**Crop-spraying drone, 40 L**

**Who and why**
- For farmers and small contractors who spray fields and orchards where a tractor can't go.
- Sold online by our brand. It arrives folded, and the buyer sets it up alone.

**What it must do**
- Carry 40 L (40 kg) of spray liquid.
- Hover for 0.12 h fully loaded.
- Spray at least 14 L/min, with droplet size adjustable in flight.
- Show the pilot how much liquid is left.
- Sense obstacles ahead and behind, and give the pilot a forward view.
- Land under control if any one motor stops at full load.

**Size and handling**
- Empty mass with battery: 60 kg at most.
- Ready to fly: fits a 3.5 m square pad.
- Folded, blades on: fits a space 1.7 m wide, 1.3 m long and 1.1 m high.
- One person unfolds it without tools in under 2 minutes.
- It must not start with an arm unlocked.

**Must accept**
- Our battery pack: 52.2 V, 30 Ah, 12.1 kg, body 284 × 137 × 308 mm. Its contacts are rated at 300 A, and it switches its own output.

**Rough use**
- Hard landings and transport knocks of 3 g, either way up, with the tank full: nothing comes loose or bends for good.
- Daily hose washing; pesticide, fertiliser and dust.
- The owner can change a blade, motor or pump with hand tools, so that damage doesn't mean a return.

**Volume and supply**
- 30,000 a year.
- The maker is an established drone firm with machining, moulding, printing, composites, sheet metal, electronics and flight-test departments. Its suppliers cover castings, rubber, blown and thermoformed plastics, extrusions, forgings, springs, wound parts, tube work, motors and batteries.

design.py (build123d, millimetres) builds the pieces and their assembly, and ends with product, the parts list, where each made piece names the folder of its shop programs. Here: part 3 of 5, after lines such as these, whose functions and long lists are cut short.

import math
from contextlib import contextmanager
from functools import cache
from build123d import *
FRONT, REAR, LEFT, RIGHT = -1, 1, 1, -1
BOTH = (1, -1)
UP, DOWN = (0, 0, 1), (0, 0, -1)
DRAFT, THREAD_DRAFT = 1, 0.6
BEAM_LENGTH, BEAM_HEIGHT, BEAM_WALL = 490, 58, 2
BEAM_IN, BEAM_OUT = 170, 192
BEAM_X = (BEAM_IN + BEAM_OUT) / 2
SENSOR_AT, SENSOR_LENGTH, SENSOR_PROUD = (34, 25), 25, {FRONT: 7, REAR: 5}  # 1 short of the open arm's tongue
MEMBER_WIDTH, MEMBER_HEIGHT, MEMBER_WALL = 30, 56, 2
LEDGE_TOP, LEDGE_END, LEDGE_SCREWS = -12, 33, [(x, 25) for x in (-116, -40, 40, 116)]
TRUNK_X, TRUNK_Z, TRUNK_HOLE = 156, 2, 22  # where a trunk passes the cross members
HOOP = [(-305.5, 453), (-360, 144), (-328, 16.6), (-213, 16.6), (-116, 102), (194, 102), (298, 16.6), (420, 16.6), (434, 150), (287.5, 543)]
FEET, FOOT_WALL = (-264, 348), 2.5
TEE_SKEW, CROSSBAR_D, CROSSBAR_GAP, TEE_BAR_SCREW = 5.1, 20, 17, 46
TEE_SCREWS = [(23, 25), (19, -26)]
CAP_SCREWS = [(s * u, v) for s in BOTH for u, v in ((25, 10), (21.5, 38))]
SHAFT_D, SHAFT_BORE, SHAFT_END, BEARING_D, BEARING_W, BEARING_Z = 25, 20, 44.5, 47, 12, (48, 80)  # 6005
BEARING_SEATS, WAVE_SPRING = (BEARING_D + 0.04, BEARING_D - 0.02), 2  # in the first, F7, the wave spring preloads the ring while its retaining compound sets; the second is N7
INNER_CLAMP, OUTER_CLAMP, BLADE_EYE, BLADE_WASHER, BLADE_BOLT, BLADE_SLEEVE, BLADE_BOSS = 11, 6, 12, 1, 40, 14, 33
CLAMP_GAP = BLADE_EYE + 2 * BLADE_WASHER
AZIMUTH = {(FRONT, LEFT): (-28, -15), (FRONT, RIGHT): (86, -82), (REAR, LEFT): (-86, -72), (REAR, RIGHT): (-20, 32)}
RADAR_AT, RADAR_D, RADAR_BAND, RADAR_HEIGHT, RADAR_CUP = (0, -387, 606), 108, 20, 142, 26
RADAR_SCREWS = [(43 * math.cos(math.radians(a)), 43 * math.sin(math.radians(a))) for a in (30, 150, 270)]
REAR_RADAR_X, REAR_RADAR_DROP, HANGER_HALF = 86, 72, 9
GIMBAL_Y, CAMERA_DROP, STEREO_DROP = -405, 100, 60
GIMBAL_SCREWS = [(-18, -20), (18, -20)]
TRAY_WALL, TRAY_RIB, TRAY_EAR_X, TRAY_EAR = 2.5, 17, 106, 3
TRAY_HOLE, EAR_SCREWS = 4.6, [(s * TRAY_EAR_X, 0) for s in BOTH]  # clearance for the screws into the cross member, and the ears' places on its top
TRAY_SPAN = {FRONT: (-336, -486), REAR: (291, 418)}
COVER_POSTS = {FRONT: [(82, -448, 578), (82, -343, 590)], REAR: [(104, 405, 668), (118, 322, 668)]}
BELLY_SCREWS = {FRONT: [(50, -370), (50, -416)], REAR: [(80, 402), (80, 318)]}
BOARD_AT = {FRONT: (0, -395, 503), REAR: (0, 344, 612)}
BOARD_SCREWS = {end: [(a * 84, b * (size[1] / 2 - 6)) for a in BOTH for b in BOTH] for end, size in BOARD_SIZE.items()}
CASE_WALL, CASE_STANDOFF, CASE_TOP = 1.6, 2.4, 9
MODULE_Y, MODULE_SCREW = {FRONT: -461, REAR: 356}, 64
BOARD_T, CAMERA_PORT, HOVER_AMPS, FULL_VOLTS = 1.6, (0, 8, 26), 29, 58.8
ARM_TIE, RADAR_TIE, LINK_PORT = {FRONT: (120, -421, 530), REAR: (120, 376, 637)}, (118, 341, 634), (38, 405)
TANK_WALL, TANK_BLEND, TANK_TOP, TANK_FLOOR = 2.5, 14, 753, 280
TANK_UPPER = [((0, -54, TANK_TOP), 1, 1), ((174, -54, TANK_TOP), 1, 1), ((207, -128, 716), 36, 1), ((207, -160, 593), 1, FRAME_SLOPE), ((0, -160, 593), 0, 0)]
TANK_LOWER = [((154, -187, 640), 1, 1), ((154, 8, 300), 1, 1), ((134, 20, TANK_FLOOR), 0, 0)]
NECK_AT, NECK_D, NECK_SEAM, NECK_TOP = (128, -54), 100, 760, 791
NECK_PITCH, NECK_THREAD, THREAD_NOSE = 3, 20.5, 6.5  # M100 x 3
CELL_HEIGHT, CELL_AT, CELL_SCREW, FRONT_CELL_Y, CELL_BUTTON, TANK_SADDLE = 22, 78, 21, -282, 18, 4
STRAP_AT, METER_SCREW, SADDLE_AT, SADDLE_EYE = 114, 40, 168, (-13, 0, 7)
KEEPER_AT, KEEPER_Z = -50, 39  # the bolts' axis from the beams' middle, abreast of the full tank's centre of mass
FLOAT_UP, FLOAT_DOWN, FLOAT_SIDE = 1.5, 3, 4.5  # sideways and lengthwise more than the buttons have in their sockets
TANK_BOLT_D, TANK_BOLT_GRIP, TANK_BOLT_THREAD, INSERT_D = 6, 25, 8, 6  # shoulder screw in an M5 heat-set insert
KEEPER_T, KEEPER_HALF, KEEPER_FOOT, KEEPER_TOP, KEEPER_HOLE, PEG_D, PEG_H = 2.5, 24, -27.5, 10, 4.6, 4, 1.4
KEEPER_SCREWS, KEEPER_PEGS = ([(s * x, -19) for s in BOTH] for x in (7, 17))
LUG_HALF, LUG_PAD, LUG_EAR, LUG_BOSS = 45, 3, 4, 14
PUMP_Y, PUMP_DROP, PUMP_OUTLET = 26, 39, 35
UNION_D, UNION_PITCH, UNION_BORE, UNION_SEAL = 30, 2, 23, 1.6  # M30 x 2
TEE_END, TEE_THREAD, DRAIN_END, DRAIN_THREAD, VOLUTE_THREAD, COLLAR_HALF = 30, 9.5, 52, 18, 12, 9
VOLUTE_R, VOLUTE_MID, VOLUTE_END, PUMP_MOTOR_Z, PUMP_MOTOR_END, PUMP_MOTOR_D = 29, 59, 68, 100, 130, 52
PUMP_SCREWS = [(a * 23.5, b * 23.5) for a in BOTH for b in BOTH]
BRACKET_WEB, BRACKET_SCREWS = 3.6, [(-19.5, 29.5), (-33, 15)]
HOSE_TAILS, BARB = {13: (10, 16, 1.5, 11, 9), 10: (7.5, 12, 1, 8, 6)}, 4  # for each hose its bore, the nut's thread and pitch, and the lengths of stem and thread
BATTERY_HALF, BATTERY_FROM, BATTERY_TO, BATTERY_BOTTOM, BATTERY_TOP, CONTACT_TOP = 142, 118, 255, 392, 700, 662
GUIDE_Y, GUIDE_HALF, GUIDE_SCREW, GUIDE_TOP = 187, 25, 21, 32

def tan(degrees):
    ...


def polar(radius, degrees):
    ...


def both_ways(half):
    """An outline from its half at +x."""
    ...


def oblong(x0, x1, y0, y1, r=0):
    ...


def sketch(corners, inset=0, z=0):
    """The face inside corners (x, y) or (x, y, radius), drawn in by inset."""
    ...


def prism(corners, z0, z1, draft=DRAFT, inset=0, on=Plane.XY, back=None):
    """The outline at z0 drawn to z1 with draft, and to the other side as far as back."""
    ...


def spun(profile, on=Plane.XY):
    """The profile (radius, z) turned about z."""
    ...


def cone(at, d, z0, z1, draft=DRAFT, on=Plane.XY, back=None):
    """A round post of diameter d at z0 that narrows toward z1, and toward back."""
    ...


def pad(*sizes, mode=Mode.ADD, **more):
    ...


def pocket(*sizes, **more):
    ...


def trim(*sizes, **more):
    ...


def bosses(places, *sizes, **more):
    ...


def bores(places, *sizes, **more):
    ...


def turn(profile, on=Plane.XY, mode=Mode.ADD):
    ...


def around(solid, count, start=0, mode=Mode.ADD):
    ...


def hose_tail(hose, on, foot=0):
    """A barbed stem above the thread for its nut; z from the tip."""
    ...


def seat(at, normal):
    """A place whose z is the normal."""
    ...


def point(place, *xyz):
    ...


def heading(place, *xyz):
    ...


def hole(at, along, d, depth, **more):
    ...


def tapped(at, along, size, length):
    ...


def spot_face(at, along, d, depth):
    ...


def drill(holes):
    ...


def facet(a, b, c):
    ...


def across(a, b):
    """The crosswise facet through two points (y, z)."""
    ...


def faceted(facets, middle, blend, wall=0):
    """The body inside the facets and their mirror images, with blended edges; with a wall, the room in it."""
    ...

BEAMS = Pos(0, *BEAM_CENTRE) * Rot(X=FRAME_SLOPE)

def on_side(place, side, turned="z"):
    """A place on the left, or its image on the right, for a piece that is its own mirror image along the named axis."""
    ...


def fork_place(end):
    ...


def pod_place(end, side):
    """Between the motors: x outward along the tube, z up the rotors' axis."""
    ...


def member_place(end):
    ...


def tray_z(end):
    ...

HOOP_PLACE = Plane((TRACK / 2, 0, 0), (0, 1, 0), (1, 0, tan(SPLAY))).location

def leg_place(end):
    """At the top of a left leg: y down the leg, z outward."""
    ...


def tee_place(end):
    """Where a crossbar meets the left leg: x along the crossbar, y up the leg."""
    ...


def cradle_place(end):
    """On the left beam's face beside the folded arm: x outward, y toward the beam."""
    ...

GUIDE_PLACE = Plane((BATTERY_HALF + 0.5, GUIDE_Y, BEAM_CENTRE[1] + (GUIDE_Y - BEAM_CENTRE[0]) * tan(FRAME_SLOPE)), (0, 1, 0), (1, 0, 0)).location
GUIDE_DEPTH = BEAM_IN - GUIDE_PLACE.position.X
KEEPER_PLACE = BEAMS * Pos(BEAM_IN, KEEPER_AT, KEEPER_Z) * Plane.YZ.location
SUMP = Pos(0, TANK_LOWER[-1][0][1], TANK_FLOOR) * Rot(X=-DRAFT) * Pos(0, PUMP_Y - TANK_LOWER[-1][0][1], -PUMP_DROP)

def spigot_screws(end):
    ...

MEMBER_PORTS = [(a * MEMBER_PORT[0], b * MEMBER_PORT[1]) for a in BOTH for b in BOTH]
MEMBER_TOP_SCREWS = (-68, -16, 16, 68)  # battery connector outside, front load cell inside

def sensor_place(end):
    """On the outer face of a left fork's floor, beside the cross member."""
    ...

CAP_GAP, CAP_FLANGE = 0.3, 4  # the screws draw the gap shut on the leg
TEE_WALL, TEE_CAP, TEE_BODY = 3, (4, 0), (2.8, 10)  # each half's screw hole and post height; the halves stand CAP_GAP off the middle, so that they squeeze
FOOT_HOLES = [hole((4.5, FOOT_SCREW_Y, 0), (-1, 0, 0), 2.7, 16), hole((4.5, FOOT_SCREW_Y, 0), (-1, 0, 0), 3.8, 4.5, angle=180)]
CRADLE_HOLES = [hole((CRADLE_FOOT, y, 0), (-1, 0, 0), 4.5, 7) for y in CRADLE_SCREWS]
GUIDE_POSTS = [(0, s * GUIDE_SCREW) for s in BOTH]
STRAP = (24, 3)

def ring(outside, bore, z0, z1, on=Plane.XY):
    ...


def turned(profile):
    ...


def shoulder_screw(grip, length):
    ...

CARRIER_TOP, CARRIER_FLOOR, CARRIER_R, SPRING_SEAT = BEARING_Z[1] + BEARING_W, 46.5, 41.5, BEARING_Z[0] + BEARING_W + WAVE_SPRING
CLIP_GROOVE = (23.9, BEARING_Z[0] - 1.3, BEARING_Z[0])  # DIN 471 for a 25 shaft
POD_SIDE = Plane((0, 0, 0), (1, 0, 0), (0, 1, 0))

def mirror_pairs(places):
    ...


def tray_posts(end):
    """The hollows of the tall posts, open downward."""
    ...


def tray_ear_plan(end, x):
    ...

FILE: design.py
def tray_bracket(end, x):
    """A rib that rises to an ear on the cross member's top."""
    z, near, post = tray_z(end), TRAY_SPAN[end][0], COVER_POSTS[end][0][1]
    top = z - LEDGE_TOP + MEMBER_HEIGHT / 2
    hook = [(near + end * y, h) for y, h in ((-0.5, z), (2.7, z), (1.9, top + TRAY_EAR), (-40, top + TRAY_EAR), (-40, top), (-1.3, top))]
    rib = [(near, z), (post, z), (post, z + 8), (near + end * TRAY_RIB, z + TRAY_RIB), (near + end * 3, top), (near, top)]
    return [prism(hook, x - 9, x + 9, 0, on=Plane.YZ) & tray_ear_plan(end, x),
            prism(rib, x - 9, x + 9, 0, on=Plane.YZ) & prism(oblong(x - 1.7, x + 1.7, near, post), z, top, THREAD_DRAFT)]


def tray(end):
    z, (near, far) = tray_z(end), TRAY_SPAN[end]
    floor, (_, board_y, board_z) = z + TRAY_WALL, BOARD_AT[end]
    outline = both_ways([(128, near, 4), (128, far - end * 36, 6), (110 if end == REAR else 100, far, 6)])
    board_posts = [(x, board_y + y) for x, y in BOARD_SCREWS[end]]
    module_posts = mirror_pairs([(MODULE_SCREW, MODULE_Y[end])])
    with BuildPart() as plate:
        pad(outline, z, z + 8)
        pocket(outline, z + 9, floor, inset=TRAY_WALL)
        add([solid for s in BOTH for solid in tray_bracket(end, s * TRAY_EAR_X)])
        for x, y, top in mirror_pairs(COVER_POSTS[end]):
            turn([(0, z), (8.2, z), (8.2 - (top - 8 - z) * tan(1.8), top - 8), (3.9, top - 6), (3.8, top), (0, top)], Plane((x, y, 0), (0, end, 0)))
            bores([(x, y)], 2.8, top, top - 10, 0.5)
        add(tray_posts(end), mode=Mode.SUBTRACT)
        for places, d, pilot, top in ((board_posts, 6.5, 2.5, board_z - CASE_STANDOFF - CASE_WALL), (module_posts, 6.5, 2.5, z + 9), (mirror_pairs(BELLY_SCREWS[end]), 7.5, 2.8, z + 10)):
            bosses(places, d, floor, top)
            bores(places, pilot, top, z - 1, 0.5)
        bores([tuple(point(member_place(end), *at, 0)) for at in LEDGE_SCREWS], TRAY_HOLE, z - 1, floor + 1, 0)
        bores(EAR_SCREWS, TRAY_HOLE, -1, TRAY_EAR + 1, 0, Plane(member_place(end)).offset(MEMBER_HEIGHT / 2))
        if end == FRONT:
            bores([(0, GIMBAL_Y + 18)], 24, z - 1, floor + 1, 0)  # camera cables
        else:
            bores(mirror_pairs([LINK_PORT]), 19, z - 1, floor + 1, 0)  # spray controller's cables
        ties = [*mirror_pairs([(*ARM_TIE[end], 6.4)]), *[(*RADAR_TIE, 2.8)] * (end == REAR)]
        add([prism(oblong(x - 4, x + 4, y + end * r, y + end * (r + 3.2), 0.9), floor, top + 7) for x, y, top, r in ties])  # bars for the cable ties
    return plate.part


def make_nose_tray():
    return tray(FRONT)


def make_tail_tray():
    return tray(REAR)


RADAR_MOTOR_SCREWS = [(s * 19, 0) for s in BOTH]
RADAR_WALL, RADAR_SOCKET = 2.5, -RADAR_CUP - 6
RADAR_HOLES = [tapped((*at, 0), UP, 4, 8) for at in RADAR_SCREWS]


def make_radar_base(cast=False):
    r, floor = RADAR_D / 2, RADAR_WALL - RADAR_CUP
    with BuildPart() as base:
        turn([(9, -RADAR_CUP), (31, -RADAR_CUP, 3), (32, 0, 1), (r - 0.4, 0, 1), (r, RADAR_BAND), (r - 2.2, RADAR_BAND), (r - 2.8, RADAR_WALL, 1), (29.6, RADAR_WALL, 1), (28.6, floor, 1), (8.8, floor)])
        bosses(RADAR_SCREWS, 9, 1, 6.5, 3)
        around(prism(oblong(12, 27.5, -1, 1), -RADAR_CUP, -RADAR_CUP - 3, 3), 10, 18)  # cooling fins
        pad(oblong(r - 1.5, r, -5, 5), RADAR_BAND, RADAR_BAND - 3, 0)  # gate land
        bores(RADAR_MOTOR_SCREWS, 3.7, -RADAR_CUP, floor + 1, 3)
        if not cast:
            drill(RADAR_HOLES)
    return base.part


def make_radome():
    r = RADAR_D / 2
    return turned([(r - 3.5, RADAR_BAND - 4), (r - 2.45, RADAR_BAND - 4), (r - 2.3, RADAR_BAND), (r - 1, RADAR_BAND), (r - 3, RADAR_HEIGHT, 5), (0, RADAR_HEIGHT),
                   (0, RADAR_HEIGHT - 2.2), (r - 5.2, RADAR_HEIGHT - 2.2, 2.8)])


def make_radar_motor():
    floor = RADAR_WALL - RADAR_CUP
    with BuildPart() as motor:
        turn([(0, RADAR_SOCKET + 7), (3.5, RADAR_SOCKET + 7), (3.5, RADAR_SOCKET), (8, RADAR_SOCKET), (8, floor), (25, floor), (25, 0), (6.05, 0), (6.05, -12), (0, -12)])
        bores(RADAR_MOTOR_SCREWS, 3, floor, floor + 7, 0)
    return motor.part


ARRAY_SCREWS = [(0, s * 13) for s in BOTH]


def make_radar_rotor():
    with BuildPart() as rotor:
        turn([(0, -11.9), (6, -11.9), (6, 0.5), (22, 0.5), (22, 9), (0, 9)])
        bores(ARRAY_SCREWS, 3, 2, 9, 0)
    return rotor.part


def make_radar_array():
    with BuildPart() as array:
        pad(oblong(-20, 20, -18, 18, 4), 9, 11.5, 0)
        pad(oblong(-43, 43, -5, 5, 2), 11.5, RADAR_HEIGHT - 12, 0)
        bores(ARRAY_SCREWS, 3.4, 8, 12, 0)
    return array.part


HANGER_LUG = (5.5, REAR_RADAR_DROP + CROSSBAR_D / 2 + 8)
HANGER_HOLES = [hole((*HANGER_LUG, s * 4.5), (-1, 0, 0), 3.4, 14) for s in BOTH]


def hanger_collar(moulded):
    """The slit collar round the rear crossbar."""
    bosses([(0, REAR_RADAR_DROP)], CROSSBAR_D + 8, 0, HANGER_HALF, back=-HANGER_HALF)
    pad(oblong(-HANGER_LUG[0], HANGER_LUG[0], REAR_RADAR_DROP, HANGER_LUG[1] + 5, 1.5), 0, HANGER_HALF, back=-HANGER_HALF)
    bores([(0, REAR_RADAR_DROP)], CROSSBAR_D, 0, 10, -0.5, back=-10)
    pocket(oblong(-1.2, 1.2, REAR_RADAR_DROP, REAR_RADAR_DROP + 30), 0, 10, -DRAFT, back=-10)
    if not moulded:
        drill(HANGER_HOLES)


def make_radar_hanger(moulded=False):
    with BuildPart() as hanger:
        bosses([(0, 0)], RADAR_D, 0, 2, back=-2)
        pad(both_ways([(34, 38), (11, REAR_RADAR_DROP)]), 0, 2, back=-2)
        bores([(0, 0)], 67, 0, 3, -DRAFT, back=-3)
        bores(RADAR_SCREWS, 4.5, -3, 3, 0)
        hanger_collar(moulded)
    return hanger.part


def make_radar_stay(moulded=False):
    """Its hollow button steadies the radome's end."""
    with BuildPart() as stay:
        pad(both_ways([(11, -14, 9), (9, REAR_RADAR_DROP)]), 0, 2, back=-2)
        bosses([(0, 0)], 16, 0, 10)
        bores([(0, 0)], 10, -3, 7)
        hanger_collar(moulded)
    return stay.part


GIMBAL_BOX = oblong(-32, 32, -74, 0, 4)
STEREO_SCREWS = [(s * 20, -STEREO_DROP) for s in BOTH]
GIMBAL_DEPTH, GIMBAL_WALL = 40, 3
CAMERA_SEAT = Pos(-28.3, 0, -CAMERA_DROP) * Rot(Z=-DRAFT) * Pos(0, -GIMBAL_DEPTH / 2, 0) * Rot(Y=90)
CAMERA_SCREWS = [(s * 8, 0) for s in BOTH]
GIMBAL_HOLES = [*[hole((*at, 0), DOWN, 2.4, 10) for at in GIMBAL_SCREWS], *[hole(point(CAMERA_SEAT, *at, -3), heading(CAMERA_SEAT, *UP), 3.4, 6) for at in CAMERA_SCREWS]]


def make_camera_bracket(moulded=False):
    """A box that is open to the rear, with one leg for the tilt motor."""
    with BuildPart() as bracket:
        pad(GIMBAL_BOX, 0, GIMBAL_DEPTH, on=Plane.XZ)
        pad(oblong(-32, -28.3, -CAMERA_DROP - 16, -60), 0, GIMBAL_DEPTH - 4, on=Plane.XZ)
        pocket(GIMBAL_BOX, 0, GIMBAL_DEPTH - GIMBAL_WALL, inset=GIMBAL_WALL, on=Plane.XZ)
        add([prism(oblong(x - 2.8, x + 2.8, -7.5, -1.5, 1), GIMBAL_DEPTH - 2, 14, on=Plane.XZ) for x, _ in GIMBAL_SCREWS])
        bores(STEREO_SCREWS, 3.4, 30, 45, 0, Plane.XZ)
        bores([(0, -STEREO_DROP)], 12, 30, 45, 0, Plane.XZ)
        if not moulded:
            drill(GIMBAL_HOLES)
    return bracket.part


def make_stereo_camera_bar():
    with BuildPart() as bar:
        pad(oblong(-80, 80, -9, 9, 8), 0, 22, 0)
        bosses([(s * 68, 0) for s in BOTH], 13, 22, 24, 0)
        bores([(x, 0) for x, _ in STEREO_SCREWS], 3, 0, 7, 0)
        add([prism(oblong(s * 34, s * 46, -3.5, 3.5, 3), 0, 22, 0) for s in BOTH], mode=Mode.SUBTRACT)
    return bar.part


def make_tilt_motor():
    with BuildPart() as motor:
        turn([(0, 0), (13, 0), (13, 13), (3.05, 13), (3.05, 6), (0, 6)])
        bores(CAMERA_SCREWS, 3, 0, 7, 0)
    return motor.part


def make_pilot_camera():
    with BuildPart() as camera:
        pad(oblong(-14, 14, -15, 14, 7), 13.5, 44, 0)
        bosses([(0, 0)], 6, 6.1, 14, 0)
        turn([(0, 10), (11, 10), (11, 21), (7, 21), (6, 19), (0, 20)], Plane((0, 0, 29), z_dir=(0, -1, 0)))
    return camera.part


def make_vision_camera():
    return turned([(0, -16), (6.45, -16), (6.45, 0), (8, 0), (8, 2), (5.5, 2), (4.5, 0.5), (0, 1.2)])


STUD = [(4, 0), (4, -9), (0, -9)]  # M8, with the lead through it


def make_work_lamp():
    with BuildPart() as lamp:
        pad(oblong(-27, 27, -13, 13, 12), 0, 3, 0)
        turn([(0, 0), *STUD])
        bores([(s * 12, 0) for s in BOTH], 16, 1, 4, 0)
    return lamp.part


def make_work_lamp_lens():
    return turned([(0, 1), (8, 1), (8, 3), (5, 5, 4), (0, 5)])


def make_radio_aerial():
    return turned([(0, 84), (4, 84, 2), (5, 8), (7, 6), (7, 0), *STUD])


def make_rtk_antenna():
    return turned([(0, 30), (17, 30, 3), (19, 0), *STUD])


# Sockets of the modules: plug, middle of the mouth, the way out, the way along the pins
PLUGS = {"JST GH 4": (6.4, 4.4, 3), "M8 4": (7, 7, 7), "U.FL": (3.2, 3.2, 0.8)}
AVIONICS, SPRAY_MODULE, RADIO, RADIO_SCREWS = (40, 24), (56, 22), (70, 36, 14), [(s * 40, 0) for s in BOTH]
MODULE_END, ALONG_X, ALONG_Y = MODULE_SCREW - 6, (1, 0, 0), (0, 1, 0)
PORTS = {"Avionics module": {"video": ("JST GH 4", (0, -AVIONICS[0] / 2, 12), (0, -1, 0), ALONG_X),
                             **{(name, s): ("JST GH 4", (s * 50, y, AVIONICS[1]), UP, ALONG_X) for name, y in (("eye", -13), ("chin", 13)) for s in BOTH}},
         "Radio module": {"video": ("JST GH 4", (0, -RADIO[1] / 2, 8), (0, -1, 0), ALONG_X), **{("aerial", s): ("U.FL", (s * 28, 12, RADIO[2]), UP, ALONG_X) for s in BOTH}},
         "Spray control module": {(name, s): ("M8 4", (s * MODULE_END, y, 14), (s, 0, 0), ALONG_Y) for name, y, sides in (("pump", 0, BOTH), ("cell", 15, BOTH), ("meter", -15, [LEFT])) for s in sides}}


def sockets(unit):
    for plug, at, out, row in PORTS[unit].values():
        width, height, depth = PLUGS[plug]
        pocket(oblong(-width / 2, width / 2, -height / 2, height / 2), 0, -depth, 0, on=Plane(at, row, out))


def module(unit, width, height):
    """A potted box with an ear at each end."""
    with BuildPart() as box:
        pad(oblong(-MODULE_END, MODULE_END, -width / 2, width / 2, 3), 0, height, 0)
        pad(oblong(-MODULE_SCREW - 5, MODULE_SCREW + 5, -6, 6, 3), 0, 2.5, 0)
        bores(mirror_pairs([(MODULE_SCREW, 0)]), 3.3, -1, 4, 0)
        sockets(unit)
    return box.part


def make_avionics_module():
    with BuildPart() as box:
        add(module("Avionics module", *AVIONICS))
        bores(RADIO_SCREWS, 3, AVIONICS[1] - 7, AVIONICS[1], 0)
    return box.part


def make_spray_control_module():
    return module("Spray control module", *SPRAY_MODULE)


def make_radio_module():
    with BuildPart() as box:
        pad(oblong(-RADIO[0] / 2, RADIO[0] / 2, -RADIO[1] / 2, RADIO[1] / 2, 3), 0, RADIO[2], 0)
        sockets("Radio module")
        pad(oblong(-45, 45, -5, 5, 3), 0, 2.5, 0)
        bores(RADIO_SCREWS, 3.4, -1, 4, 0)
    return box.part


# ---------------------------------------------------------------- tank and pumps

def parted_facets(outline):
    """Two facets for each stretch of the parting line, leaning in toward the front and the rear."""
    for (a, *leans), (b, *_) in zip(outline, outline[1:]):
        inward = Vector(b[2] - a[2], 0, a[0] - b[0]).normalized()
        for end, lean in zip((FRONT, REAR), leans):
            yield facet(a, b, Vector(a) + Vector(0, end, 0) + inward * tan(lean))


TANK_PANELS = [[(-186, 478), (-176, 394), (-128, 380), (-140, 481)], [(-120, 482), (-108, 374), (-78, 365), (-62, 485)], [(-42, 486), (-58, 359), (-22, 348), (32, 490)]]


def tank_panels(wall=0):
    """Three shallow stiffening panels in each flank."""
    return [prism([(y, z, 11) for y, z in panel], side * 157, side * (152.2 - wall), 55, -6 - wall / math.cos(math.radians(55)), Plane.YZ) for panel in TANK_PANELS for side in BOTH]


def blended(a, b, radius):
    both = (a + b).solid()
    return both.fillet(radius, [edge for edge in both.edges() if max(body.shell().distance_to(edge @ 0.5) for body in (a, b)) < 0.001])


@cache
def tank_body(wall=0, neck_top=NECK_SEAM):
    upper = [*parted_facets(TANK_UPPER), across((-112, 752), (-235, 716)), across((-235, 716), (-275, 676)), across((-275, 676), (-308, 605)),
             facet((176, -92, 744), (78, -232, 716), (200, -132, 700)), across((112, 0), (112, 1)), facet((203, 70, 0), (165, 112, 0), (165, 112, 1)), across((86, 750), (112, 724))]
    floor = Plane(SUMP).offset(PUMP_DROP)
    lower = [*parted_facets(TANK_LOWER), (floor.origin, floor.z_dir), across((0, 680), (1, 680)), across((-246, 0), (-246, 1)), across((-246, 430), (-215, 362)), across((-215, 362), (-14, TANK_FLOOR)),
             across((70, 0), (70, 1)), across((70, 390), (58, TANK_FLOOR)), facet((154, -204, 0), (114, -246, 0), (114, -246, 1)), facet((154, 66, 400), (154, 22, 292), (110, 66, 292))]
    body = blended(faceted(upper, (0, -60, 680), TANK_BLEND, wall), faceted(lower, (0, -60, 480), TANK_BLEND, wall), 4 + wall)
    groove = [Plane.XZ * sketch(both_ways([(34, TANK_TOP - 18, 10), (70, TANK_TOP + 20)]), -wall - abs(y - NECK_AT[1]) * tan(DRAFT), -y).outer_wire() for y in (-260, NECK_AT[1], 140)]
    r = NECK_D / 2 - wall
    neck = spun([(0, TANK_TOP - 30), (r + 5, TANK_TOP - 12), (r + 5, TANK_TOP - 2 - 0.41 * wall), (r, TANK_TOP + 3 - 0.41 * wall), (r, neck_top + wall), (0, neck_top + wall)], Plane((*NECK_AT, 0)))
    return body - Solid.make_loft(groove, ruled=True) - tank_panels(wall) + neck


TANK_HOLES = [spot_face(point(SUMP, 0, 0, PUMP_DROP), heading(SUMP, *UP), UNION_BORE, 6)]


def make_tank():
    with BuildPart() as tank:
        add(tank_body())
        add(tank_body(TANK_WALL), mode=Mode.SUBTRACT)
        drill(TANK_HOLES)
    return tank.part


CAP_SKIRT, CAP_THREAD, CAP_SEAL = 17, 15, 2.5  # a 3 mm gasket, squeezed


def make_neck_ring():
    """Welded on the tank; z from its rim."""
    r, foot = NECK_D / 2, NECK_SEAM - NECK_TOP
    return turned([(r - 4, foot), (r + 1.5, foot), (r + 1.4, foot + 5), (r + 0.08, foot + 6), (r - 0.1, -THREAD_NOSE), (r - 1.9, 1.5 - THREAD_NOSE), (r - 2, 0), (r - 5, 0)])


def make_tank_cap(moulded=False):
    """z from the neck's rim."""
    r, top = NECK_D / 2, CAP_SEAL + 3
    with BuildPart() as cap:
        turn([(6, top + 1), (28, top + 1), (29, CAP_SEAL), (r - 1.75, CAP_SEAL), (r - 1.5, -CAP_SKIRT), (r + 2.8, -CAP_SKIRT), (r + 3.1, CAP_SEAL), (61, CAP_SEAL), (61.4, -9), (64, -9), (63.6, top, 2),
              (32, top), (30.5, top + 4, 1), (6, top + 4)])
        around(prism(oblong(31, 61, -1, 1), top - 1, top + 3.5, 2), 8)
        if not moulded:
            bores([(0, 0)], NECK_D, -CAP_SKIRT, CAP_THREAD - CAP_SKIRT, 0)
    return cap.part


def make_vent_valve():
    return turned([(2, -8), (5, -8), (6.8, -3), (6, -3), (6, 0), (10, 0), (9, 4), (2, 4)])


def tee_bores():
    """Run, stub up to the tank and drain, each as its core pin forms it."""
    return {"run": Rot(X=225) * cone((0, 0), UNION_BORE - 0.6, 0, TEE_END + 1, -0.6, Plane.YZ, -TEE_END - 1),
            "+Z": cone((0, 0), UNION_BORE - 1, PUMP_DROP + 1, 0, 0.6), "+Y": cone((0, 0), UNION_BORE - 0.5, DRAIN_END + 1, 0, 1.5, POD_SIDE)}


def make_sump_tee():
    with BuildPart() as tee:
        bosses([(0, 0)], UNION_D + 0.35, 0, TEE_END, THREAD_DRAFT, Plane.YZ, -TEE_END)
        turn([(0, 0), (14, 0), (14, PUMP_DROP - 3.5), (19, PUMP_DROP - 3), (19, PUMP_DROP), (0, PUMP_DROP)])
        turn([(0, 0), (13, 0), (14, DRAIN_END - DRAIN_THREAD - 2), (UNION_D / 2, DRAIN_END - DRAIN_THREAD), (UNION_D / 2, DRAIN_END - THREAD_NOSE),
              (13.8, DRAIN_END - THREAD_NOSE + 1), (13.8, DRAIN_END), (0, DRAIN_END)], POD_SIDE)
        for bore in tee_bores().values():
            add(bore, mode=Mode.SUBTRACT)
    return tee.part


def make_strainer():
    """A union's gasket with a cage that points into the tee; the mesh in its windows is left out"""
    with BuildPart() as strainer:
        turn([(9.5, 1), (UNION_D / 2 - 1.2, 1), (UNION_D / 2 - 1.2, -1), (10.8, -1), (7.5, -17), (6.3, -17), (9.5, -1)])
        around(prism(oblong(0, 15, -4.2, 4.2), -2.5, -15.5, 0), 4, mode=Mode.SUBTRACT)
    return strainer.part


DRAIN_SKIRT, DRAIN_TAP = 14, 12  # the skirt ends short of the thread's run-out
DRAIN_CAP_HOLES = [hole((0, 0, -DRAIN_SKIRT), UP, UNION_D - UNION_PITCH, DRAIN_SKIRT + UNION_SEAL, angle=180, tap=UNION_D, pitch=UNION_PITCH, tap_depth=DRAIN_TAP)]


def make_drain_cap(moulded=False):
    with BuildPart() as cap:
        turn([(13.9, -DRAIN_SKIRT), (18, -DRAIN_SKIRT), (17.6, UNION_SEAL + 3, 1.5), (0, UNION_SEAL + 3), (0, UNION_SEAL), (13.6, UNION_SEAL)])
        around(prism(oblong(16.5, 23, -2, 2, 1.5), -DRAIN_SKIRT, UNION_SEAL + 2), 7)
        if not moulded:
            drill(DRAIN_CAP_HOLES)
    return cap.part


def make_union_collar(moulded=False):
    """Right-handed on the tee and left-handed on the pump, it draws the two together."""
    with BuildPart() as collar:
        bosses([(0, 0)], UNION_D + 6, 0, COLLAR_HALF, back=-COLLAR_HALF)
        around(prism(oblong(16.5, 20.5, -1.3, 1.3, 0.8), 0, COLLAR_HALF - 1, back=1 - COLLAR_HALF), 12)
        bores([(0, 0)], 27.7, 0, 12, -THREAD_DRAFT, back=-12)
        if not moulded:
            Hole(UNION_D / 2)
    return collar.part


OUTLET = Plane((0, 0, VOLUTE_MID), z_dir=(1, 0, 0))
OUTLET_END, THRUST_COLLAR, MAGNET_FROM, MAGNET_TO, IMPELLER_END = 54, 57.7, 65.5, 80.5, 82.7
SHELL_SEAL = 1.2  # depth of the rebate for a 1.5 cord


def outlet_bore():
    return cone((0, 0), 7.4, OUTLET_END + 1, 22, on=OUTLET)


def make_pump_volute():
    mouth = TEE_END + UNION_SEAL
    with BuildPart() as volute:
        turn([(0, mouth), (UNION_D / 2 - 17 * tan(THREAD_DRAFT), mouth), (UNION_D / 2, 48), (VOLUTE_R - 0.6, 48, 2), (VOLUTE_R, VOLUTE_MID), (VOLUTE_R - 0.2, VOLUTE_END), (0, VOLUTE_END)])
        hose_tail(13, OUTLET.offset(OUTLET_END), 12)
        around(prism(oblong(27.2, 32, -1.8, 1.8), VOLUTE_MID, VOLUTE_END), 4, 45)
        bosses(PUMP_SCREWS, 6.6, VOLUTE_MID, VOLUTE_END)
        turn([(0, mouth), (UNION_BORE / 2, mouth), (UNION_BORE / 2 - 0.3, 51), (24.7, 51), (25, VOLUTE_END - SHELL_SEAL), (26.8, VOLUTE_END - SHELL_SEAL), (26.8, VOLUTE_END), (0, VOLUTE_END)], mode=Mode.SUBTRACT)
        around(prism(oblong(0, 12.5, -1.1, 1.1), 51, 45), 3, 60)  # a spider for the spindle's end
        turn([(0, 45), (1.5, 45), (4, 51), (3.9, THRUST_COLLAR), (2.1, THRUST_COLLAR), (2.05, 52), (0, 52)])
        bores(PUMP_SCREWS, 2.3, VOLUTE_END, VOLUTE_MID - 1, 0.5)
        add(outlet_bore(), mode=Mode.SUBTRACT)
    return volute.part


SHELL_BACK = VOLUTE_END + 2


def make_pump_shell():
    """The closed wall between the impeller's magnets and the motor's"""
    return turned([(12, VOLUTE_END), (VOLUTE_R, VOLUTE_END), (VOLUTE_R - 0.1, SHELL_BACK), (13.5, SHELL_BACK), (13.1, 90), (0, 90), (0, 88), (1.98, 88), (1.98, 83), (3.8, 83), (4, 88), (11.6, 88)])


def make_pump_impeller():
    """Moulded through its magnet and round its carbon bush"""
    with BuildPart() as impeller:
        turn([(2.5, 61.5), (5.8, 61.5), (6, 63), (22, 63), (22, MAGNET_FROM), (8, MAGNET_FROM), (8, IMPELLER_END - 0.3), (2.5, IMPELLER_END - 0.3)])
        around(prism(oblong(9, 21.5, -0.9, 0.9), 63, 52.5), 6)
        add([make_impeller_magnet(), make_impeller_bush()], mode=Mode.SUBTRACT)
    return impeller.part


def make_pump_spindle():
    return turned([(0, 52.5), (2, 52.5), (2, THRUST_COLLAR), (4, THRUST_COLLAR), (4, THRUST_COLLAR + 2), (2, THRUST_COLLAR + 2), (2, 88), (0, 88)])


PUMP_MOTOR_SCREWS = [(s * 20.5, 0) for s in BOTH]
PUMP_COVER_SCREWS, PUMP_SOCKET = [(s * 16, 0) for s in BOTH], PUMP_MOTOR_END - 8


def make_pump_housing():
    with BuildPart() as housing:
        bosses([(0, 0)], 2 * VOLUTE_R - 2, SHELL_BACK, PUMP_MOTOR_Z)
        around(prism([(26, -4), (37, -4, 3), (37, 4, 3), (26, 4)], SHELL_BACK, SHELL_BACK + 3), 4, 45)
        bosses(PUMP_SCREWS, 7, SHELL_BACK, VOLUTE_END)
        bores([(0, 0)], 2 * VOLUTE_R - 7.5, SHELL_BACK, PUMP_MOTOR_Z - 2.5)
        bores([(0, 0)], 35.5, PUMP_MOTOR_Z - 3, PUMP_MOTOR_Z + 1, 0)
        bores(PUMP_MOTOR_SCREWS, 3.2, PUMP_MOTOR_Z - 3, PUMP_MOTOR_Z + 1, 0)
        bores(PUMP_SCREWS, 3.3, VOLUTE_END - 1, SHELL_BACK + 4, 0)
    return housing.part


def make_pump_motor():
    with BuildPart() as motor:
        turn([(3.05, PUMP_MOTOR_Z), (PUMP_MOTOR_D / 2, PUMP_MOTOR_Z), (PUMP_MOTOR_D / 2, PUMP_MOTOR_END), (0, PUMP_MOTOR_END), (0, PUMP_MOTOR_END - 5), (3.05, PUMP_MOTOR_END - 5)])
        bores(PUMP_MOTOR_SCREWS, 3, PUMP_MOTOR_Z, PUMP_MOTOR_Z + 7, 0)
        bores(PUMP_COVER_SCREWS, 3, PUMP_MOTOR_END - 7, PUMP_MOTOR_END, 0)
        bores([(0, PUMP_SOCKET)], 7, PUMP_MOTOR_D / 2 - 7, PUMP_MOTOR_D, 0, Plane.YZ)  # M8 socket
    return motor.part


def make_pump_magnet_cup():
    return turned([(14, 71), (17, 71), (17, 94), (3, 94), (3, PUMP_MOTOR_END - 5.1), (0, PUMP_MOTOR_END - 5.1), (0, 91), (14, 91)])


PUMP_COVER = [(*tuple(polar(33, a))[:2], 6) for a in range(0, 360, 60)]


def make_pump_cover():
    top = PUMP_MOTOR_END + 18
    with BuildPart() as cover:
        pad(PUMP_COVER, PUMP_MOTOR_END, PUMP_MOTOR_END + 2, 0)
        pad(PUMP_COVER, PUMP_MOTOR_END + 2, top, 8)
        add(prism(PUMP_COVER, PUMP_MOTOR_END, top - 2.2, 8, 2.2) - [cone(at, 11, top, PUMP_MOTOR_END) for at in PUMP_COVER_SCREWS], mode=Mode.SUBTRACT)
        bores(PUMP_COVER_SCREWS, 7, top, PUMP_MOTOR_END + 2.5)
        bores(PUMP_COVER_SCREWS, 3.3, PUMP_MOTOR_END - 1, PUMP_MOTOR_END + 3, 0)
    return cover.part


def make_pump_lug():
    """Welded under the tank; x points to the rear."""
    with BuildPart() as lug:
        pad([(-34, PUMP_DROP - 1), (-39, 30, 4), (-39, 9, 4), (0, 9), (12, PUMP_DROP - 1)], 0, BRACKET_WEB / 2, back=-BRACKET_WEB / 2)
        pad(oblong(-35, 17, PUMP_DROP - 3.5, PUMP_DROP), 0, 6, back=-6)
        bores([(0, 0)], PUMP_MOTOR_D + 8, 0, 7, -DRAFT, back=-7)
        bores(BRACKET_SCREWS, 4.5, -3, 3, 0)
    return lug.part


def make_pump_bracket():
    """A ring round the pump's motor, bolted to the lug: with the two bolts out and the union undone, the pump comes off and the strainer out."""
    with BuildPart() as bracket:
        bosses([(0, 0)], PUMP_MOTOR_D + 7, 0, 6, back=-6)
        pad([(-34, PUMP_DROP - 4, 4), (-39, 28, 4), (-39, 9, 4), (-22, -14), (14, 22), (-8, PUMP_DROP - 4, 4)], 0, BRACKET_WEB / 2, back=-BRACKET_WEB / 2)
        bores([(0, 0)], PUMP_MOTOR_D + 0.2, 0, 7, -DRAFT, back=-7)
        bores(BRACKET_SCREWS, 4.5, -3, 3, 0)
    return bracket.part


def meter_tails(side):
    """Inlet and outlet of one channel, by their hoses."""
    return {13: seat((side * VOLUTE_MID, 0, -56), DOWN), 10: seat((side * 86, 0, -22), (side, 0, 0))}


def make_flow_meter():
    with BuildPart() as meter:
        pad(oblong(-72, 72, -14, 14, 5), 0, -36, 0)
        bores(mirror_pairs([(METER_SCREW, 0)]), 4, 0, -9, 0)
        for side in BOTH:
            for hose, tail in meter_tails(side).items():
                hose_tail(hose, Plane(tail))
                bores([(0, 0)], 6.4, 0, -34, 0, Plane(tail))
    return meter.part


PROW = Pos(TANK_UPPER[-1][0]) * Rot(X=-DRAFT) * Pos(0, FRONT_CELL_Y - TANK_UPPER[-1][0][1], -TANK_SADDLE) * Rot(Z=90)


def make_tank_saddle():
    """Welded under the tank; it spreads a load cell's push, and its socket keeps the tank in place. z from the cell's button"""
    with BuildPart() as saddle:
        pad(oblong(-15, 15, -45, 45, 12), TANK_SADDLE, 0)
        add(prism([(-42, 1), (42, 1), (14, -7), (-14, -7)], -5, 5, 0, on=Plane.YZ) & prism(oblong(-1.5, 1.5, -44, 44), 1, -7))
        bosses([(0, 0)], CELL_BUTTON + 11.5, 0, -7)
        bores([(0, 0)], CELL_BUTTON + 6, -7, 0)
    return saddle.part


KEEPER_OUTLINE = both_ways([(KEEPER_HALF, KEEPER_FOOT, 3), (KEEPER_HALF, -10, 6), (13, KEEPER_TOP, 5)])
KEEPER_WINDOW = oblong(-TANK_BOLT_D / 2 - FLOAT_SIDE, TANK_BOLT_D / 2 + FLOAT_SIDE, -TANK_BOLT_D / 2 - FLOAT_DOWN, TANK_BOLT_D / 2 + FLOAT_UP, TANK_BOLT_D / 2)


def make_tank_keeper():
    """On the beam's inner face, where two half-sheared pegs set its height; z from that face, on the bolt's axis"""
    with BuildPart() as keeper:
        pad(KEEPER_OUTLINE, -KEEPER_T, 0, 0)
        pocket(KEEPER_WINDOW, -KEEPER_T, 0, 0)
        bores(KEEPER_SCREWS, KEEPER_HOLE, -KEEPER_T, 0, 0)
        bosses(KEEPER_PEGS, PEG_D, 0, PEG_H, 0)
        bores(KEEPER_PEGS, PEG_D, -KEEPER_T, PEG_H - KEEPER_T, 0)
    return keeper.part


LUG_PLACE = BEAMS * Pos(BEAM_IN - KEEPER_T / 2, KEEPER_AT, KEEPER_Z)
LUG_TOP, LUG_GAP = BEAM_HEIGHT / 2 + CELL_HEIGHT + TANK_SADDLE - KEEPER_Z, KEEPER_T / 2 + FLOAT_SIDE
LUG_IN, LUG_OUT = -LUG_GAP - TANK_BOLT_THREAD, TANK_BOLT_GRIP - LUG_GAP - 0.5  # the bolt's shoulder seats on the insert, and its head stands clear


def lug_gap():
    """The room between the ears."""
    return prism(oblong(-LUG_GAP, LUG_GAP, -2 * LUG_HALF, 2 * LUG_HALF), -LUG_BOSS, LUG_TOP - LUG_PAD, inset=-LUG_BOSS * tan(DRAFT))


def make_tank_lug():
    """Hot-plate welded under the tank's shoulder; its two ears straddle the keeper. x outward along the bolt, from the keeper's middle"""
    under, ear, r = LUG_TOP - LUG_PAD, LUG_GAP + LUG_EAR, TANK_BOLT_D / 2 + 0.25
    with BuildPart() as lug:
        pad(oblong(-11, 21, -LUG_HALF, LUG_HALF, 6), LUG_TOP, under)
        trim(oblong(-2 * LUG_HALF, 2 * LUG_HALF, under, 2 * LUG_TOP), 0, 30, back=-30, on=Plane.YZ)
        web = prism(both_ways([(5, -3), (LUG_HALF - 3, under + 1)]), -ear, ear, 0, on=Plane.YZ)
        add(web & prism(oblong(-ear, ear, -LUG_HALF, LUG_HALF), LUG_TOP, -LUG_BOSS))
        bosses([(0, 0)], LUG_BOSS + 0.4, 0, LUG_OUT, back=LUG_IN, on=Plane.YZ)
        add(lug_gap(), mode=Mode.SUBTRACT)
        turn([(0, LUG_IN), (INSERT_D / 2 + 0.4, LUG_IN), (INSERT_D / 2, LUG_IN + 0.4), (INSERT_D / 2, 0), (r - 0.2, 0), (r, LUG_OUT - 0.6), (r + 0.6, LUG_OUT), (0, LUG_OUT)], Plane.YZ, Mode.SUBTRACT)
    return lug.part


def make_lug_insert():
    return ring(INSERT_D, 5, -TANK_BOLT_THREAD, 0)


def make_tank_bolt():
    return shoulder_screw(TANK_BOLT_GRIP, TANK_BOLT_THREAD)


def cell_button(at, z, top):
    turn([(0, z), (5, z), (5, top - 8), (CELL_BUTTON / 2, top - 6), (CELL_BUTTON / 2, top), (0, top)], Plane((*at, 0)))


def make_side_load_cell():
    with BuildPart() as cell:
        pad(oblong(-11, 11, -CELL_SCREW - 6, CELL_SCREW + 6, 3), 0, 4, 0)
        pad(oblong(-11, 11, -15, 15, 2), 4, 12, 0)
        cell_button((0, 0), 12, CELL_HEIGHT)
        bores([(0, s * CELL_SCREW) for s in BOTH], 4.6, -1, 5, 0)
    return cell.part

def make_front_load_cell():
    """Stands on the cross member and reaches back under the tank's prow"""
    member = member_place(FRONT).position
    reach, height = FRONT_CELL_Y - member.Y, point(PROW, CELL_BUTTON / 2, 0, 0).Z - member.Z - MEMBER_HEIGHT / 2
    with BuildPart() as cell:
        pad(oblong(-22, 22, -11, 11, 3), 0, 4, 0)
        pad([(-11, 4), (11, 4), (11, 24), (reach + 10, 24), (reach + 10, 48), (-11, 48)], -10, 10, 0, on=Plane.YZ)
        bores([(reach / 2, 36)], 16, -11, 11, 0, Plane.YZ)
        cell_button((0, reach), 48, height)
        bores([(x, 0) for x in MEMBER_TOP_SCREWS[1:3]], 4.6, -1, 5, 0)
    return cell.part


# ---------------------------------------------------------------- battery

CONTACT_Y, CONTACT_Z = member_place(REAR).position.Y, member_place(REAR).position.Z + MEMBER_HEIGHT / 2
BLADES, LATCH_BARB = range(-44, 45, 8), 2.4
CONTACT_TAILS = [(s * 26, BOARD_AT[REAR][1] - 42) for s in BOTH]


def make_battery_connector():
    with BuildPart() as connector:
        pad(oblong(-60, 60, CONTACT_Y - 12, CONTACT_Y + 14, 4), CONTACT_Z, CONTACT_TOP, 0)
        pad(oblong(-74, 74, CONTACT_Y - 7, CONTACT_Y + 7, 4), CONTACT_Z, CONTACT_Z + 4, 0)
        add([prism(oblong(x - 0.6, x + 0.6, CONTACT_Y - 6, CONTACT_Y + 6), CONTACT_TOP, CONTACT_TOP + 16, 0) for x in BLADES])
        pad(oblong(-14, 14, CONTACT_Y + 13, CONTACT_Y + 17.5), CONTACT_TOP - 6, CONTACT_TOP, 0)  # catch
        for x, y in CONTACT_TAILS:
            z = BOARD_AT[REAR][2] + BOARD_T
            pad([(CONTACT_Y + 13, 638), (y - 5, 638), (y - 5, z), (y + 5, z), (y + 5, z + 3), (y - 2, z + 3), (y - 2, 641), (CONTACT_Y + 13, 641)], x - 20, x + 20, 0, on=Plane.YZ)
        bores([(x, CONTACT_Y) for x in MEMBER_TOP_SCREWS[::3]], 4.6, CONTACT_Z - 1, CONTACT_Z + 5, 0)
    return connector.part


def make_battery():
    catch, ledge = CONTACT_Y + 17.7, point(GUIDE_PLACE, 0, GUIDE_TOP, 0).Z
    with BuildPart() as pack:
        pad(oblong(-BATTERY_HALF, BATTERY_HALF, BATTERY_FROM, BATTERY_TO, 10), BATTERY_BOTTOM, BATTERY_TOP, 0)
        chamfer(pack.edges().group_by(Axis.Z)[0] + pack.edges().group_by(Axis.Z)[-1], 5)
        pad(both_ways([(74, BATTERY_TO - 10), (66, CONTACT_Y + 14, 5)]), CONTACT_TOP + 1, BATTERY_TOP, 0)
        for x in BLADES:  # each blade has room to stray between its two sprung contacts
            contacts = [prism(oblong(x + s * 0.6, x + s * 2, CONTACT_Y - 4, CONTACT_Y + 4), CONTACT_TOP + 7, CONTACT_TOP + 13, 0) for s in BOTH]
            add(prism(oblong(x - 1.8, x + 1.8, CONTACT_Y - 7.5, CONTACT_Y + 7.5), CONTACT_TOP, CONTACT_TOP + 18, 0) - contacts, mode=Mode.SUBTRACT)
        barb, tab = CONTACT_TOP - 6.2, BATTERY_TOP - 15
        pad([(catch - 5, BATTERY_TOP), (catch - 5, BATTERY_TOP - 4), (catch, BATTERY_TOP - 4), (catch, barb), (catch - LATCH_BARB, barb), (catch, barb - 6), (catch + 2.5, barb - 6),
             (catch + 2.5, tab - 3), (catch + 16, tab - 3), (catch + 16, tab), (catch + 2.5, tab), (catch + 2.5, BATTERY_TOP)], -13, 13, 0, on=Plane.YZ)  # latch, which lets go when its tab is lifted
        add([prism(oblong(side * (BATTERY_HALF - 1), side * (BATTERY_HALF + 9), GUIDE_Y - GUIDE_HALF - 8, GUIDE_Y + GUIDE_HALF + 8), ledge, ledge + 14, 0) for side in BOTH])  # lugs that stand on the guides
        add([prism(oblong(side * (BATTERY_HALF - 1), side * (BATTERY_HALF + 4), GUIDE_Y + s * (GUIDE_HALF + 0.5), GUIDE_Y + s * (GUIDE_HALF + 8)), BATTERY_BOTTOM + 10, BATTERY_TOP - 10, 0)
             for side in BOTH for s in BOTH])  # rails
        pad(both_ways([(0, BATTERY_TOP + 12), (55, BATTERY_TOP + 12), (95, BATTERY_TOP - 1), (110, BATTERY_TOP - 1), (56, BATTERY_TOP + 17)])[1:], -GUIDE_Y - 11, -GUIDE_Y + 11, 0, on=Plane.XZ)  # handle
        add([prism(oblong(s * x, s * (x + 3), BATTERY_FROM + 10, BATTERY_FROM + 44), BATTERY_TOP - 3, BATTERY_TOP, 0) for x in range(44, 108, 8) for s in BOTH], mode=Mode.SUBTRACT)  # vents
        pocket(oblong(-36, 36, BATTERY_TO - 34, BATTERY_TO - 12, 3), BATTERY_TOP - 1, BATTERY_TOP, 0)
        pad(oblong(-30, -16, BATTERY_TO - 30, BATTERY_TO - 16, 3), BATTERY_TOP - 1, BATTERY_TOP, 0)  # power button
    return pack.part


# ---------------------------------------------------------------- standard parts

def hex_socket(flats, top, depth):
    pocket([tuple(polar(flats / math.sqrt(3), a))[:2] for a in range(0, 360, 60)], top - depth, top + 1, 0)


@cache
def make_screw(standard, d, length):
    r = d / 2
    with BuildPart() as screw:
        if standard == "TAPPING":
            turn([(0, -length), (0.1 * d, -length), (r, 0.8 * d - length), (r, 0), (0.95 * d, 0), (0.95 * d, 0.48 * d), (0.62 * d, 0.83 * d), (0, 0.83 * d)])
            hex_socket(0.7 * d, 0.83 * d, 0.45 * d)
        elif standard == "ISO7380":
            head, key = {5: (9.5, 3), 6: (10.5, 4), 8: (14, 5)}[d]
            turn([(0, -length), (r - 0.6, -length), (r, 0.6 - length), (r, 0), (head / 2, 0), (head / 2, 0.1 * d), (0.42 * head, 0.3 * d), (0.62 * key, 0.55 * d), (0, 0.55 * d)])
            hex_socket(key, 0.55 * d, 0.33 * d)
        else:
            head, key = {3: (5.5, 2.5), 4: (7, 3), 5: (8.5, 4)}[d]
            turn([(0, -length), (0.38 * d, -length), (r, 0.12 * d - length), (r, 0), (head / 2, 0), (head / 2, 0.9 * d), (0.45 * head, d), (0, d)])
            hex_socket(key, d, 0.55 * d)
    return screw.part


def make_nut(d, flats, height, collar=0):
    with BuildPart() as nut:
        with BuildSketch():
            RegularPolygon(flats / 2, 6, major_radius=False)
        extrude(amount=height)
        if collar:
            bosses([(0, 0)], 0.94 * flats, height, collar, 20)
        Hole(d / 2)
    return nut.part


def make_dowel(d, length):
    return turned([(0, 0), (0.4 * d, 0), (d / 2, 0.1 * d), (d / 2, length - 0.1 * d), (0.4 * d, length), (0, length)])


def make_rotor_bearing_outer_ring():
    return ring(BEARING_D, 32.4, 0, BEARING_W)


def make_rotor_bearing_inner_ring():
    return ring(32, SHAFT_D, 0, BEARING_W)


def make_circlip():
    groove, _, top = CLIP_GROOVE
    with BuildPart() as clip:
        turn(oblong(groove / 2, 15, top - 1.2, top))
        pocket(oblong(0, 20, -1.5, 1.5), top - 2, top + 1, 0)
    return clip.part


def make_blade_sleeve():
    return ring(BLADE_SLEEVE, 8.2, 0, CLAMP_GAP)


def make_blade_friction_washer():
    """Drawn free; the clamp squeezes it to BLADE_WASHER when it seats on the sleeve."""
    return ring(32, BLADE_SLEEVE + 0.2, -0.1, BLADE_WASHER + 0.1)


def make_bearing_spacer():
    """Between the inner rings, so that the shaft is pressed in without load on the balls."""
    return ring(30, SHAFT_D + 0.2, BEARING_Z[0] + BEARING_W, BEARING_Z[1])


def make_wave_spring():
    """Drawn 0.3 into the bearing that it presses."""
    strip, waves = 0.8, 4
    rise = (WAVE_SPRING + 0.3 - strip) / 2
    with BuildPart() as spring:
        rims = [Edge.make_spline([polar(r, a) + (0, 0, SPRING_SEAT - strip - rise + polar(rise, waves * a).X) for a in range(-40, 306, 5)]) for r in (20.5, 23.25)]
        add(Solid.extrude(Face.make_surface_from_curves(*rims), (0, 0, strip)))
    return spring.part


def make_hose_nut(hose):
    """Its cone squeezes the hose behind the barb; z from the barb's tip."""
    bore, d, _, stem, length = HOSE_TAILS[hose]
    with BuildPart() as nut:
        with BuildSketch():
            RegularPolygon(d / 2 + 1.5, 6, major_radius=False)
        extrude(amount=1 - stem - length)
        turn([(0, 0), (hose / 2 + 0.1, 0), (bore / 2 + 1.8, -BARB), (d / 2, -stem), (d / 2, -stem - length), (0, -stem - length)], mode=Mode.SUBTRACT)
    return nut.part


def make_impeller_bush():
    return turned([(2.03, 60), (4, 60), (4, 61.5), (3.5, 61.5), (3.5, 70), (3, 70), (3, 73), (3.5, 73), (3.5, IMPELLER_END), (2.03, IMPELLER_END)])


def make_pivot_washer():
    return ring(16, 8.4, 0, 1.6)


def make_hose_clip():
    return make_o_ring(13.6, 1.5)


def make_drain_gasket():
    return ring(UNION_D - 2.4, UNION_BORE, -1, 1)


def make_cap_gasket():
    return ring(NECK_D - 4, 88, CAP_SEAL - 3, CAP_SEAL)


def make_impeller_magnet():
    with BuildPart() as magnet:
        turn(oblong(6, 10.5, MAGNET_FROM, MAGNET_TO))
        pad(oblong(5, 7, -4, 4), MAGNET_FROM, MAGNET_TO, 0)  # the flat that drives the impeller
    return magnet.part


def make_o_ring(bore, cord):
    with BuildPart() as seal:
        Torus((bore + cord) / 2, cord / 2)
    return seal.part


# ---------------------------------------------------------------- assembly, in the order of the work

PLACES, BODIES, JOINS, JOINTS, STOPS, LIMBS, BENDS, DRIVES, ORDER = {}, {"frame": []}, [], [], [], [], [], [], []
BENCHES = [ORDER]
SIDE_NAME, END_NAME = {LEFT: "left", RIGHT: "right"}, {FRONT: "front", REAR: "rear"}
CORNERS = [(end, side) for end in (FRONT, REAR) for side in BOTH]
X, Y = Vector(1, 0, 0), Vector(0, 1, 0)
HOME = Location()


def listed(vector):
    return [round(v, 5) for v in vector]


def put(piece, places, body="frame", way=UP, travel=90, **how):
    """Sets copies of a piece in place; way is the side that they come from, in their own coordinates."""
    names, steps = [], {}
    for place in places if isinstance(places, list) else [places]:
        PLACES.setdefault(piece, []).append(place)
        names.append(f"{piece}-{len(PLACES[piece])}")
        steps.setdefault(tuple(listed(heading(place, *way))), []).append(names[-1])
    BODIES.setdefault(body, []).extend(names)
    BENCHES[-1].extend({"put": copies_, **(how or {"from": list(side), "travel": travel})} for side, copies_ in steps.items())
    return names if isinstance(places, list) else names[0]


@contextmanager
def built_aside(name, way=UP, **how):
    BENCHES.append([])
    yield
    steps = BENCHES.pop()
    BENCHES[-1] += [{"group": name, "steps": steps}, {"put": ["@" + name], **(how or {"from": listed(Vector(way)), "travel": 220})}]


def join(a, b, how):
    JOINS.append([a, b, how])


def screw_name(kind):
    standard, size = kind.split()
    return {"ISO4762": f"Cap screw {size}, nylon patch lock", "ISO7380": f"Button screw {size}, thread lock", "TAPPING": f"Tapping screw {size}"}[standard]


def fasten(kind, places, body="frame", well=0):
    return put(screw_name(kind), places, body, travel=float(kind.split("x")[1]) + 4 + well)


def spots(place, places, z, down=False):
    """Screw seats on the level z of a place, heads up or down."""
    return [place * Pos(at[0], at[1], z) * Rot(X=180 * down) for at in places]


def hinge(name, on, place, sense=1, **more):
    JOINTS.append({"name": name, "type": "hinge", "on": on, "moves": name, "at": listed(place.position), "axis": listed(heading(place, 0, 0, sense)), **more})


def drive(joint, by, rated, peak, rpm):
    DRIVES.append({"joint": joint, "by": by, "rated": rated, "peak": peak, "speed": 6 * rpm, "brake": False})


def corner_name(end, side):
    return f"{END_NAME[end]} {SIDE_NAME[side]}"


def fit_side(side):
    put(f"Side beam {SIDE_NAME[side]}", BEAMS)
    for end in (FRONT, REAR):
        put(f"Hinge fork {corner_name(end, side)}", fork_place(end), way=heading(BEAMS, 0, end, 0))
    fasten("ISO7380 M5x10", [on_side(BEAMS * seat(at, X), side, "x") for end in BOTH for at in spigot_screws(end)])


def saddle_place(side):
    return on_side(BEAMS * Pos(BEAM_X, SADDLE_AT, -BEAM_HEIGHT / 2) * Rot(Z=-30) * Rot(X=180), side, "y")


def fit_frame():
    port_screws = [seat(point(member_place(end), end * BEAM_OUT, *at), X) for end in BOTH for at in MEMBER_PORTS]
    fit_side(LEFT)
    for end in (FRONT, REAR):
        member = put("Cross member", member_place(end), way=X * -end)
        for side in BOTH:
            join(put("Trunk grommet", member_place(end) * seat((side * TRUNK_X, 0, TRUNK_Z), Y), travel=35), member, "snap")
    fasten("ISO7380 M6x25", port_screws)
    with built_aside("right side", -X):
        fit_side(RIGHT)
    fasten("ISO7380 M6x25", [on_side(place, RIGHT, "x") for place in port_screws])
    for side in BOTH:
        guide, cell = on_side(GUIDE_PLACE, side, "x"), BEAMS * Pos(side * BEAM_X, CELL_AT, BEAM_HEIGHT / 2)
        put("Battery guide", guide, way=DOWN)
        fasten("TAPPING 4.2x13", spots(guide, GUIDE_POSTS, GUIDE_DEPTH - 3, True), well=GUIDE_DEPTH)
        put("Side load cell", cell)
        fasten("TAPPING 4.2x13", spots(cell, [(0, s * CELL_SCREW) for s in BOTH], 4))
        keeper = on_side(KEEPER_PLACE, side, "x")
        put("Tank keeper", keeper, way=DOWN)
        fasten("TAPPING 4.2x13", spots(keeper, KEEPER_SCREWS, -KEEPER_T, True))
        put("Hose saddle", saddle_place(side))
        fasten("TAPPING 4.2x13", spots(saddle_place(side), [(0, 0)], 2))
        cradles = [on_side(cradle_place(end), side) for end in (FRONT, REAR)]
        put("Arm cradle", cradles, way=X)
        fasten("TAPPING 4.2x13", [place * seat(h["at"], X) for place in cradles for h in CRADLE_HOLES])
    put("Arm sensor", [on_side(fork_place(end) * sensor_place(end) * Pos(0, 0, SENSOR_PROUD[end]), side, "x") for end, side in CORNERS], travel=SENSOR_LENGTH + 4)
    cell = Pos(point(member_place(FRONT), 0, 0, MEMBER_HEIGHT / 2))
    put("Front load cell", cell)
    fasten("TAPPING 4.2x13", spots(cell, [(x, 0) for x in MEMBER_TOP_SCREWS[1:3]], 4))
    with built_aside("meter", heading(BEAMS, *DOWN)):
        put("Meter strap", STRAP_PLACE)
        put("Flow meter", METER_PLACE, way=DOWN)
        fasten("ISO4762 M4x10", spots(STRAP_PLACE, mirror_pairs([(METER_SCREW, 0)]), 0))
        for hose in HOSE_TAILS:
            put(f"Hose nut {hose}", [METER_PLACE * meter_tails(side)[hose] for side in BOTH], travel=25)
    fasten("TAPPING 4.2x13", spots(METER_PLACE, mirror_pairs([(BEAM_X, 0)]), 0, True))


STRAP_PLACE = BEAMS * Pos(0, STRAP_AT, -BEAM_HEIGHT / 2)
METER_PLACE = STRAP_PLACE * Pos(0, 0, -STRAP[1])


def fit_landing_gear():
    for side in BOTH:
        plane = on_side(HOOP_PLACE, side)
        with built_aside(f"{SIDE_NAME[side]} hoop", heading(plane, 0, 0, side)):
            hoop = put("Landing hoop", plane)
            for y in FEET:
                foot = on_side(HOOP_PLACE * Pos(y, HOOP[2][1]) * Rot(Y=-90), side)
                join(put("Foot", foot, along=hoop), hoop, "clamp")
                fasten("TAPPING 3.5x13", [foot * seat(FOOT_HOLES[0]["at"], X)])
        for end in (FRONT, REAR):
            leg = on_side(leg_place(end), side, "x")
            join(put("Leg cap", leg), hoop, "clamp")
            fasten("ISO4762 M4x10", spots(leg, CAP_SCREWS, CAP_FLANGE))
    for end in (FRONT, REAR):
        middle = tee_place(end) * Pos(tee_place(end).position.X, 0, 0)
        tees = [tee_place(end), on_side(tee_place(end), RIGHT)]
        if end == REAR:
            with built_aside("rear crossbar", Y):
                put("Rear crossbar", middle)
                fit_rear_radar()
        else:
            put("Front crossbar", middle, way=DOWN)
        for k, tee in enumerate(tees):
            put("Tee clamp cap", tee)
            fasten("TAPPING 3.5x9.5", spots(tee, [(TEE_BAR_SCREW, 0)], CROSSBAR_D / 2 + TEE_WALL + 0.5))
            clamp = put("Tee clamp body", tee, way=DOWN)
            fasten("TAPPING 3.5x13", spots(tee, TEE_SCREWS, TEE_WALL))
            join(clamp, f"Landing hoop-{k + 1}", "clamp")


def motor_place(end, side, level):
    return pod_place(end, side) * Rot(X=90 - 90 * level)


def rotor_name(end, side, level):
    return f"{'upper' if level > 0 else 'lower'} rotor {corner_name(end, side)}"


def rotor_angle(end, side, level):
    way = heading(motor_place(end, side, level).inverse(), *polar(1, AZIMUTH[end, side][level < 0]))
    return round(math.degrees(math.atan2(way.Y, way.X)))
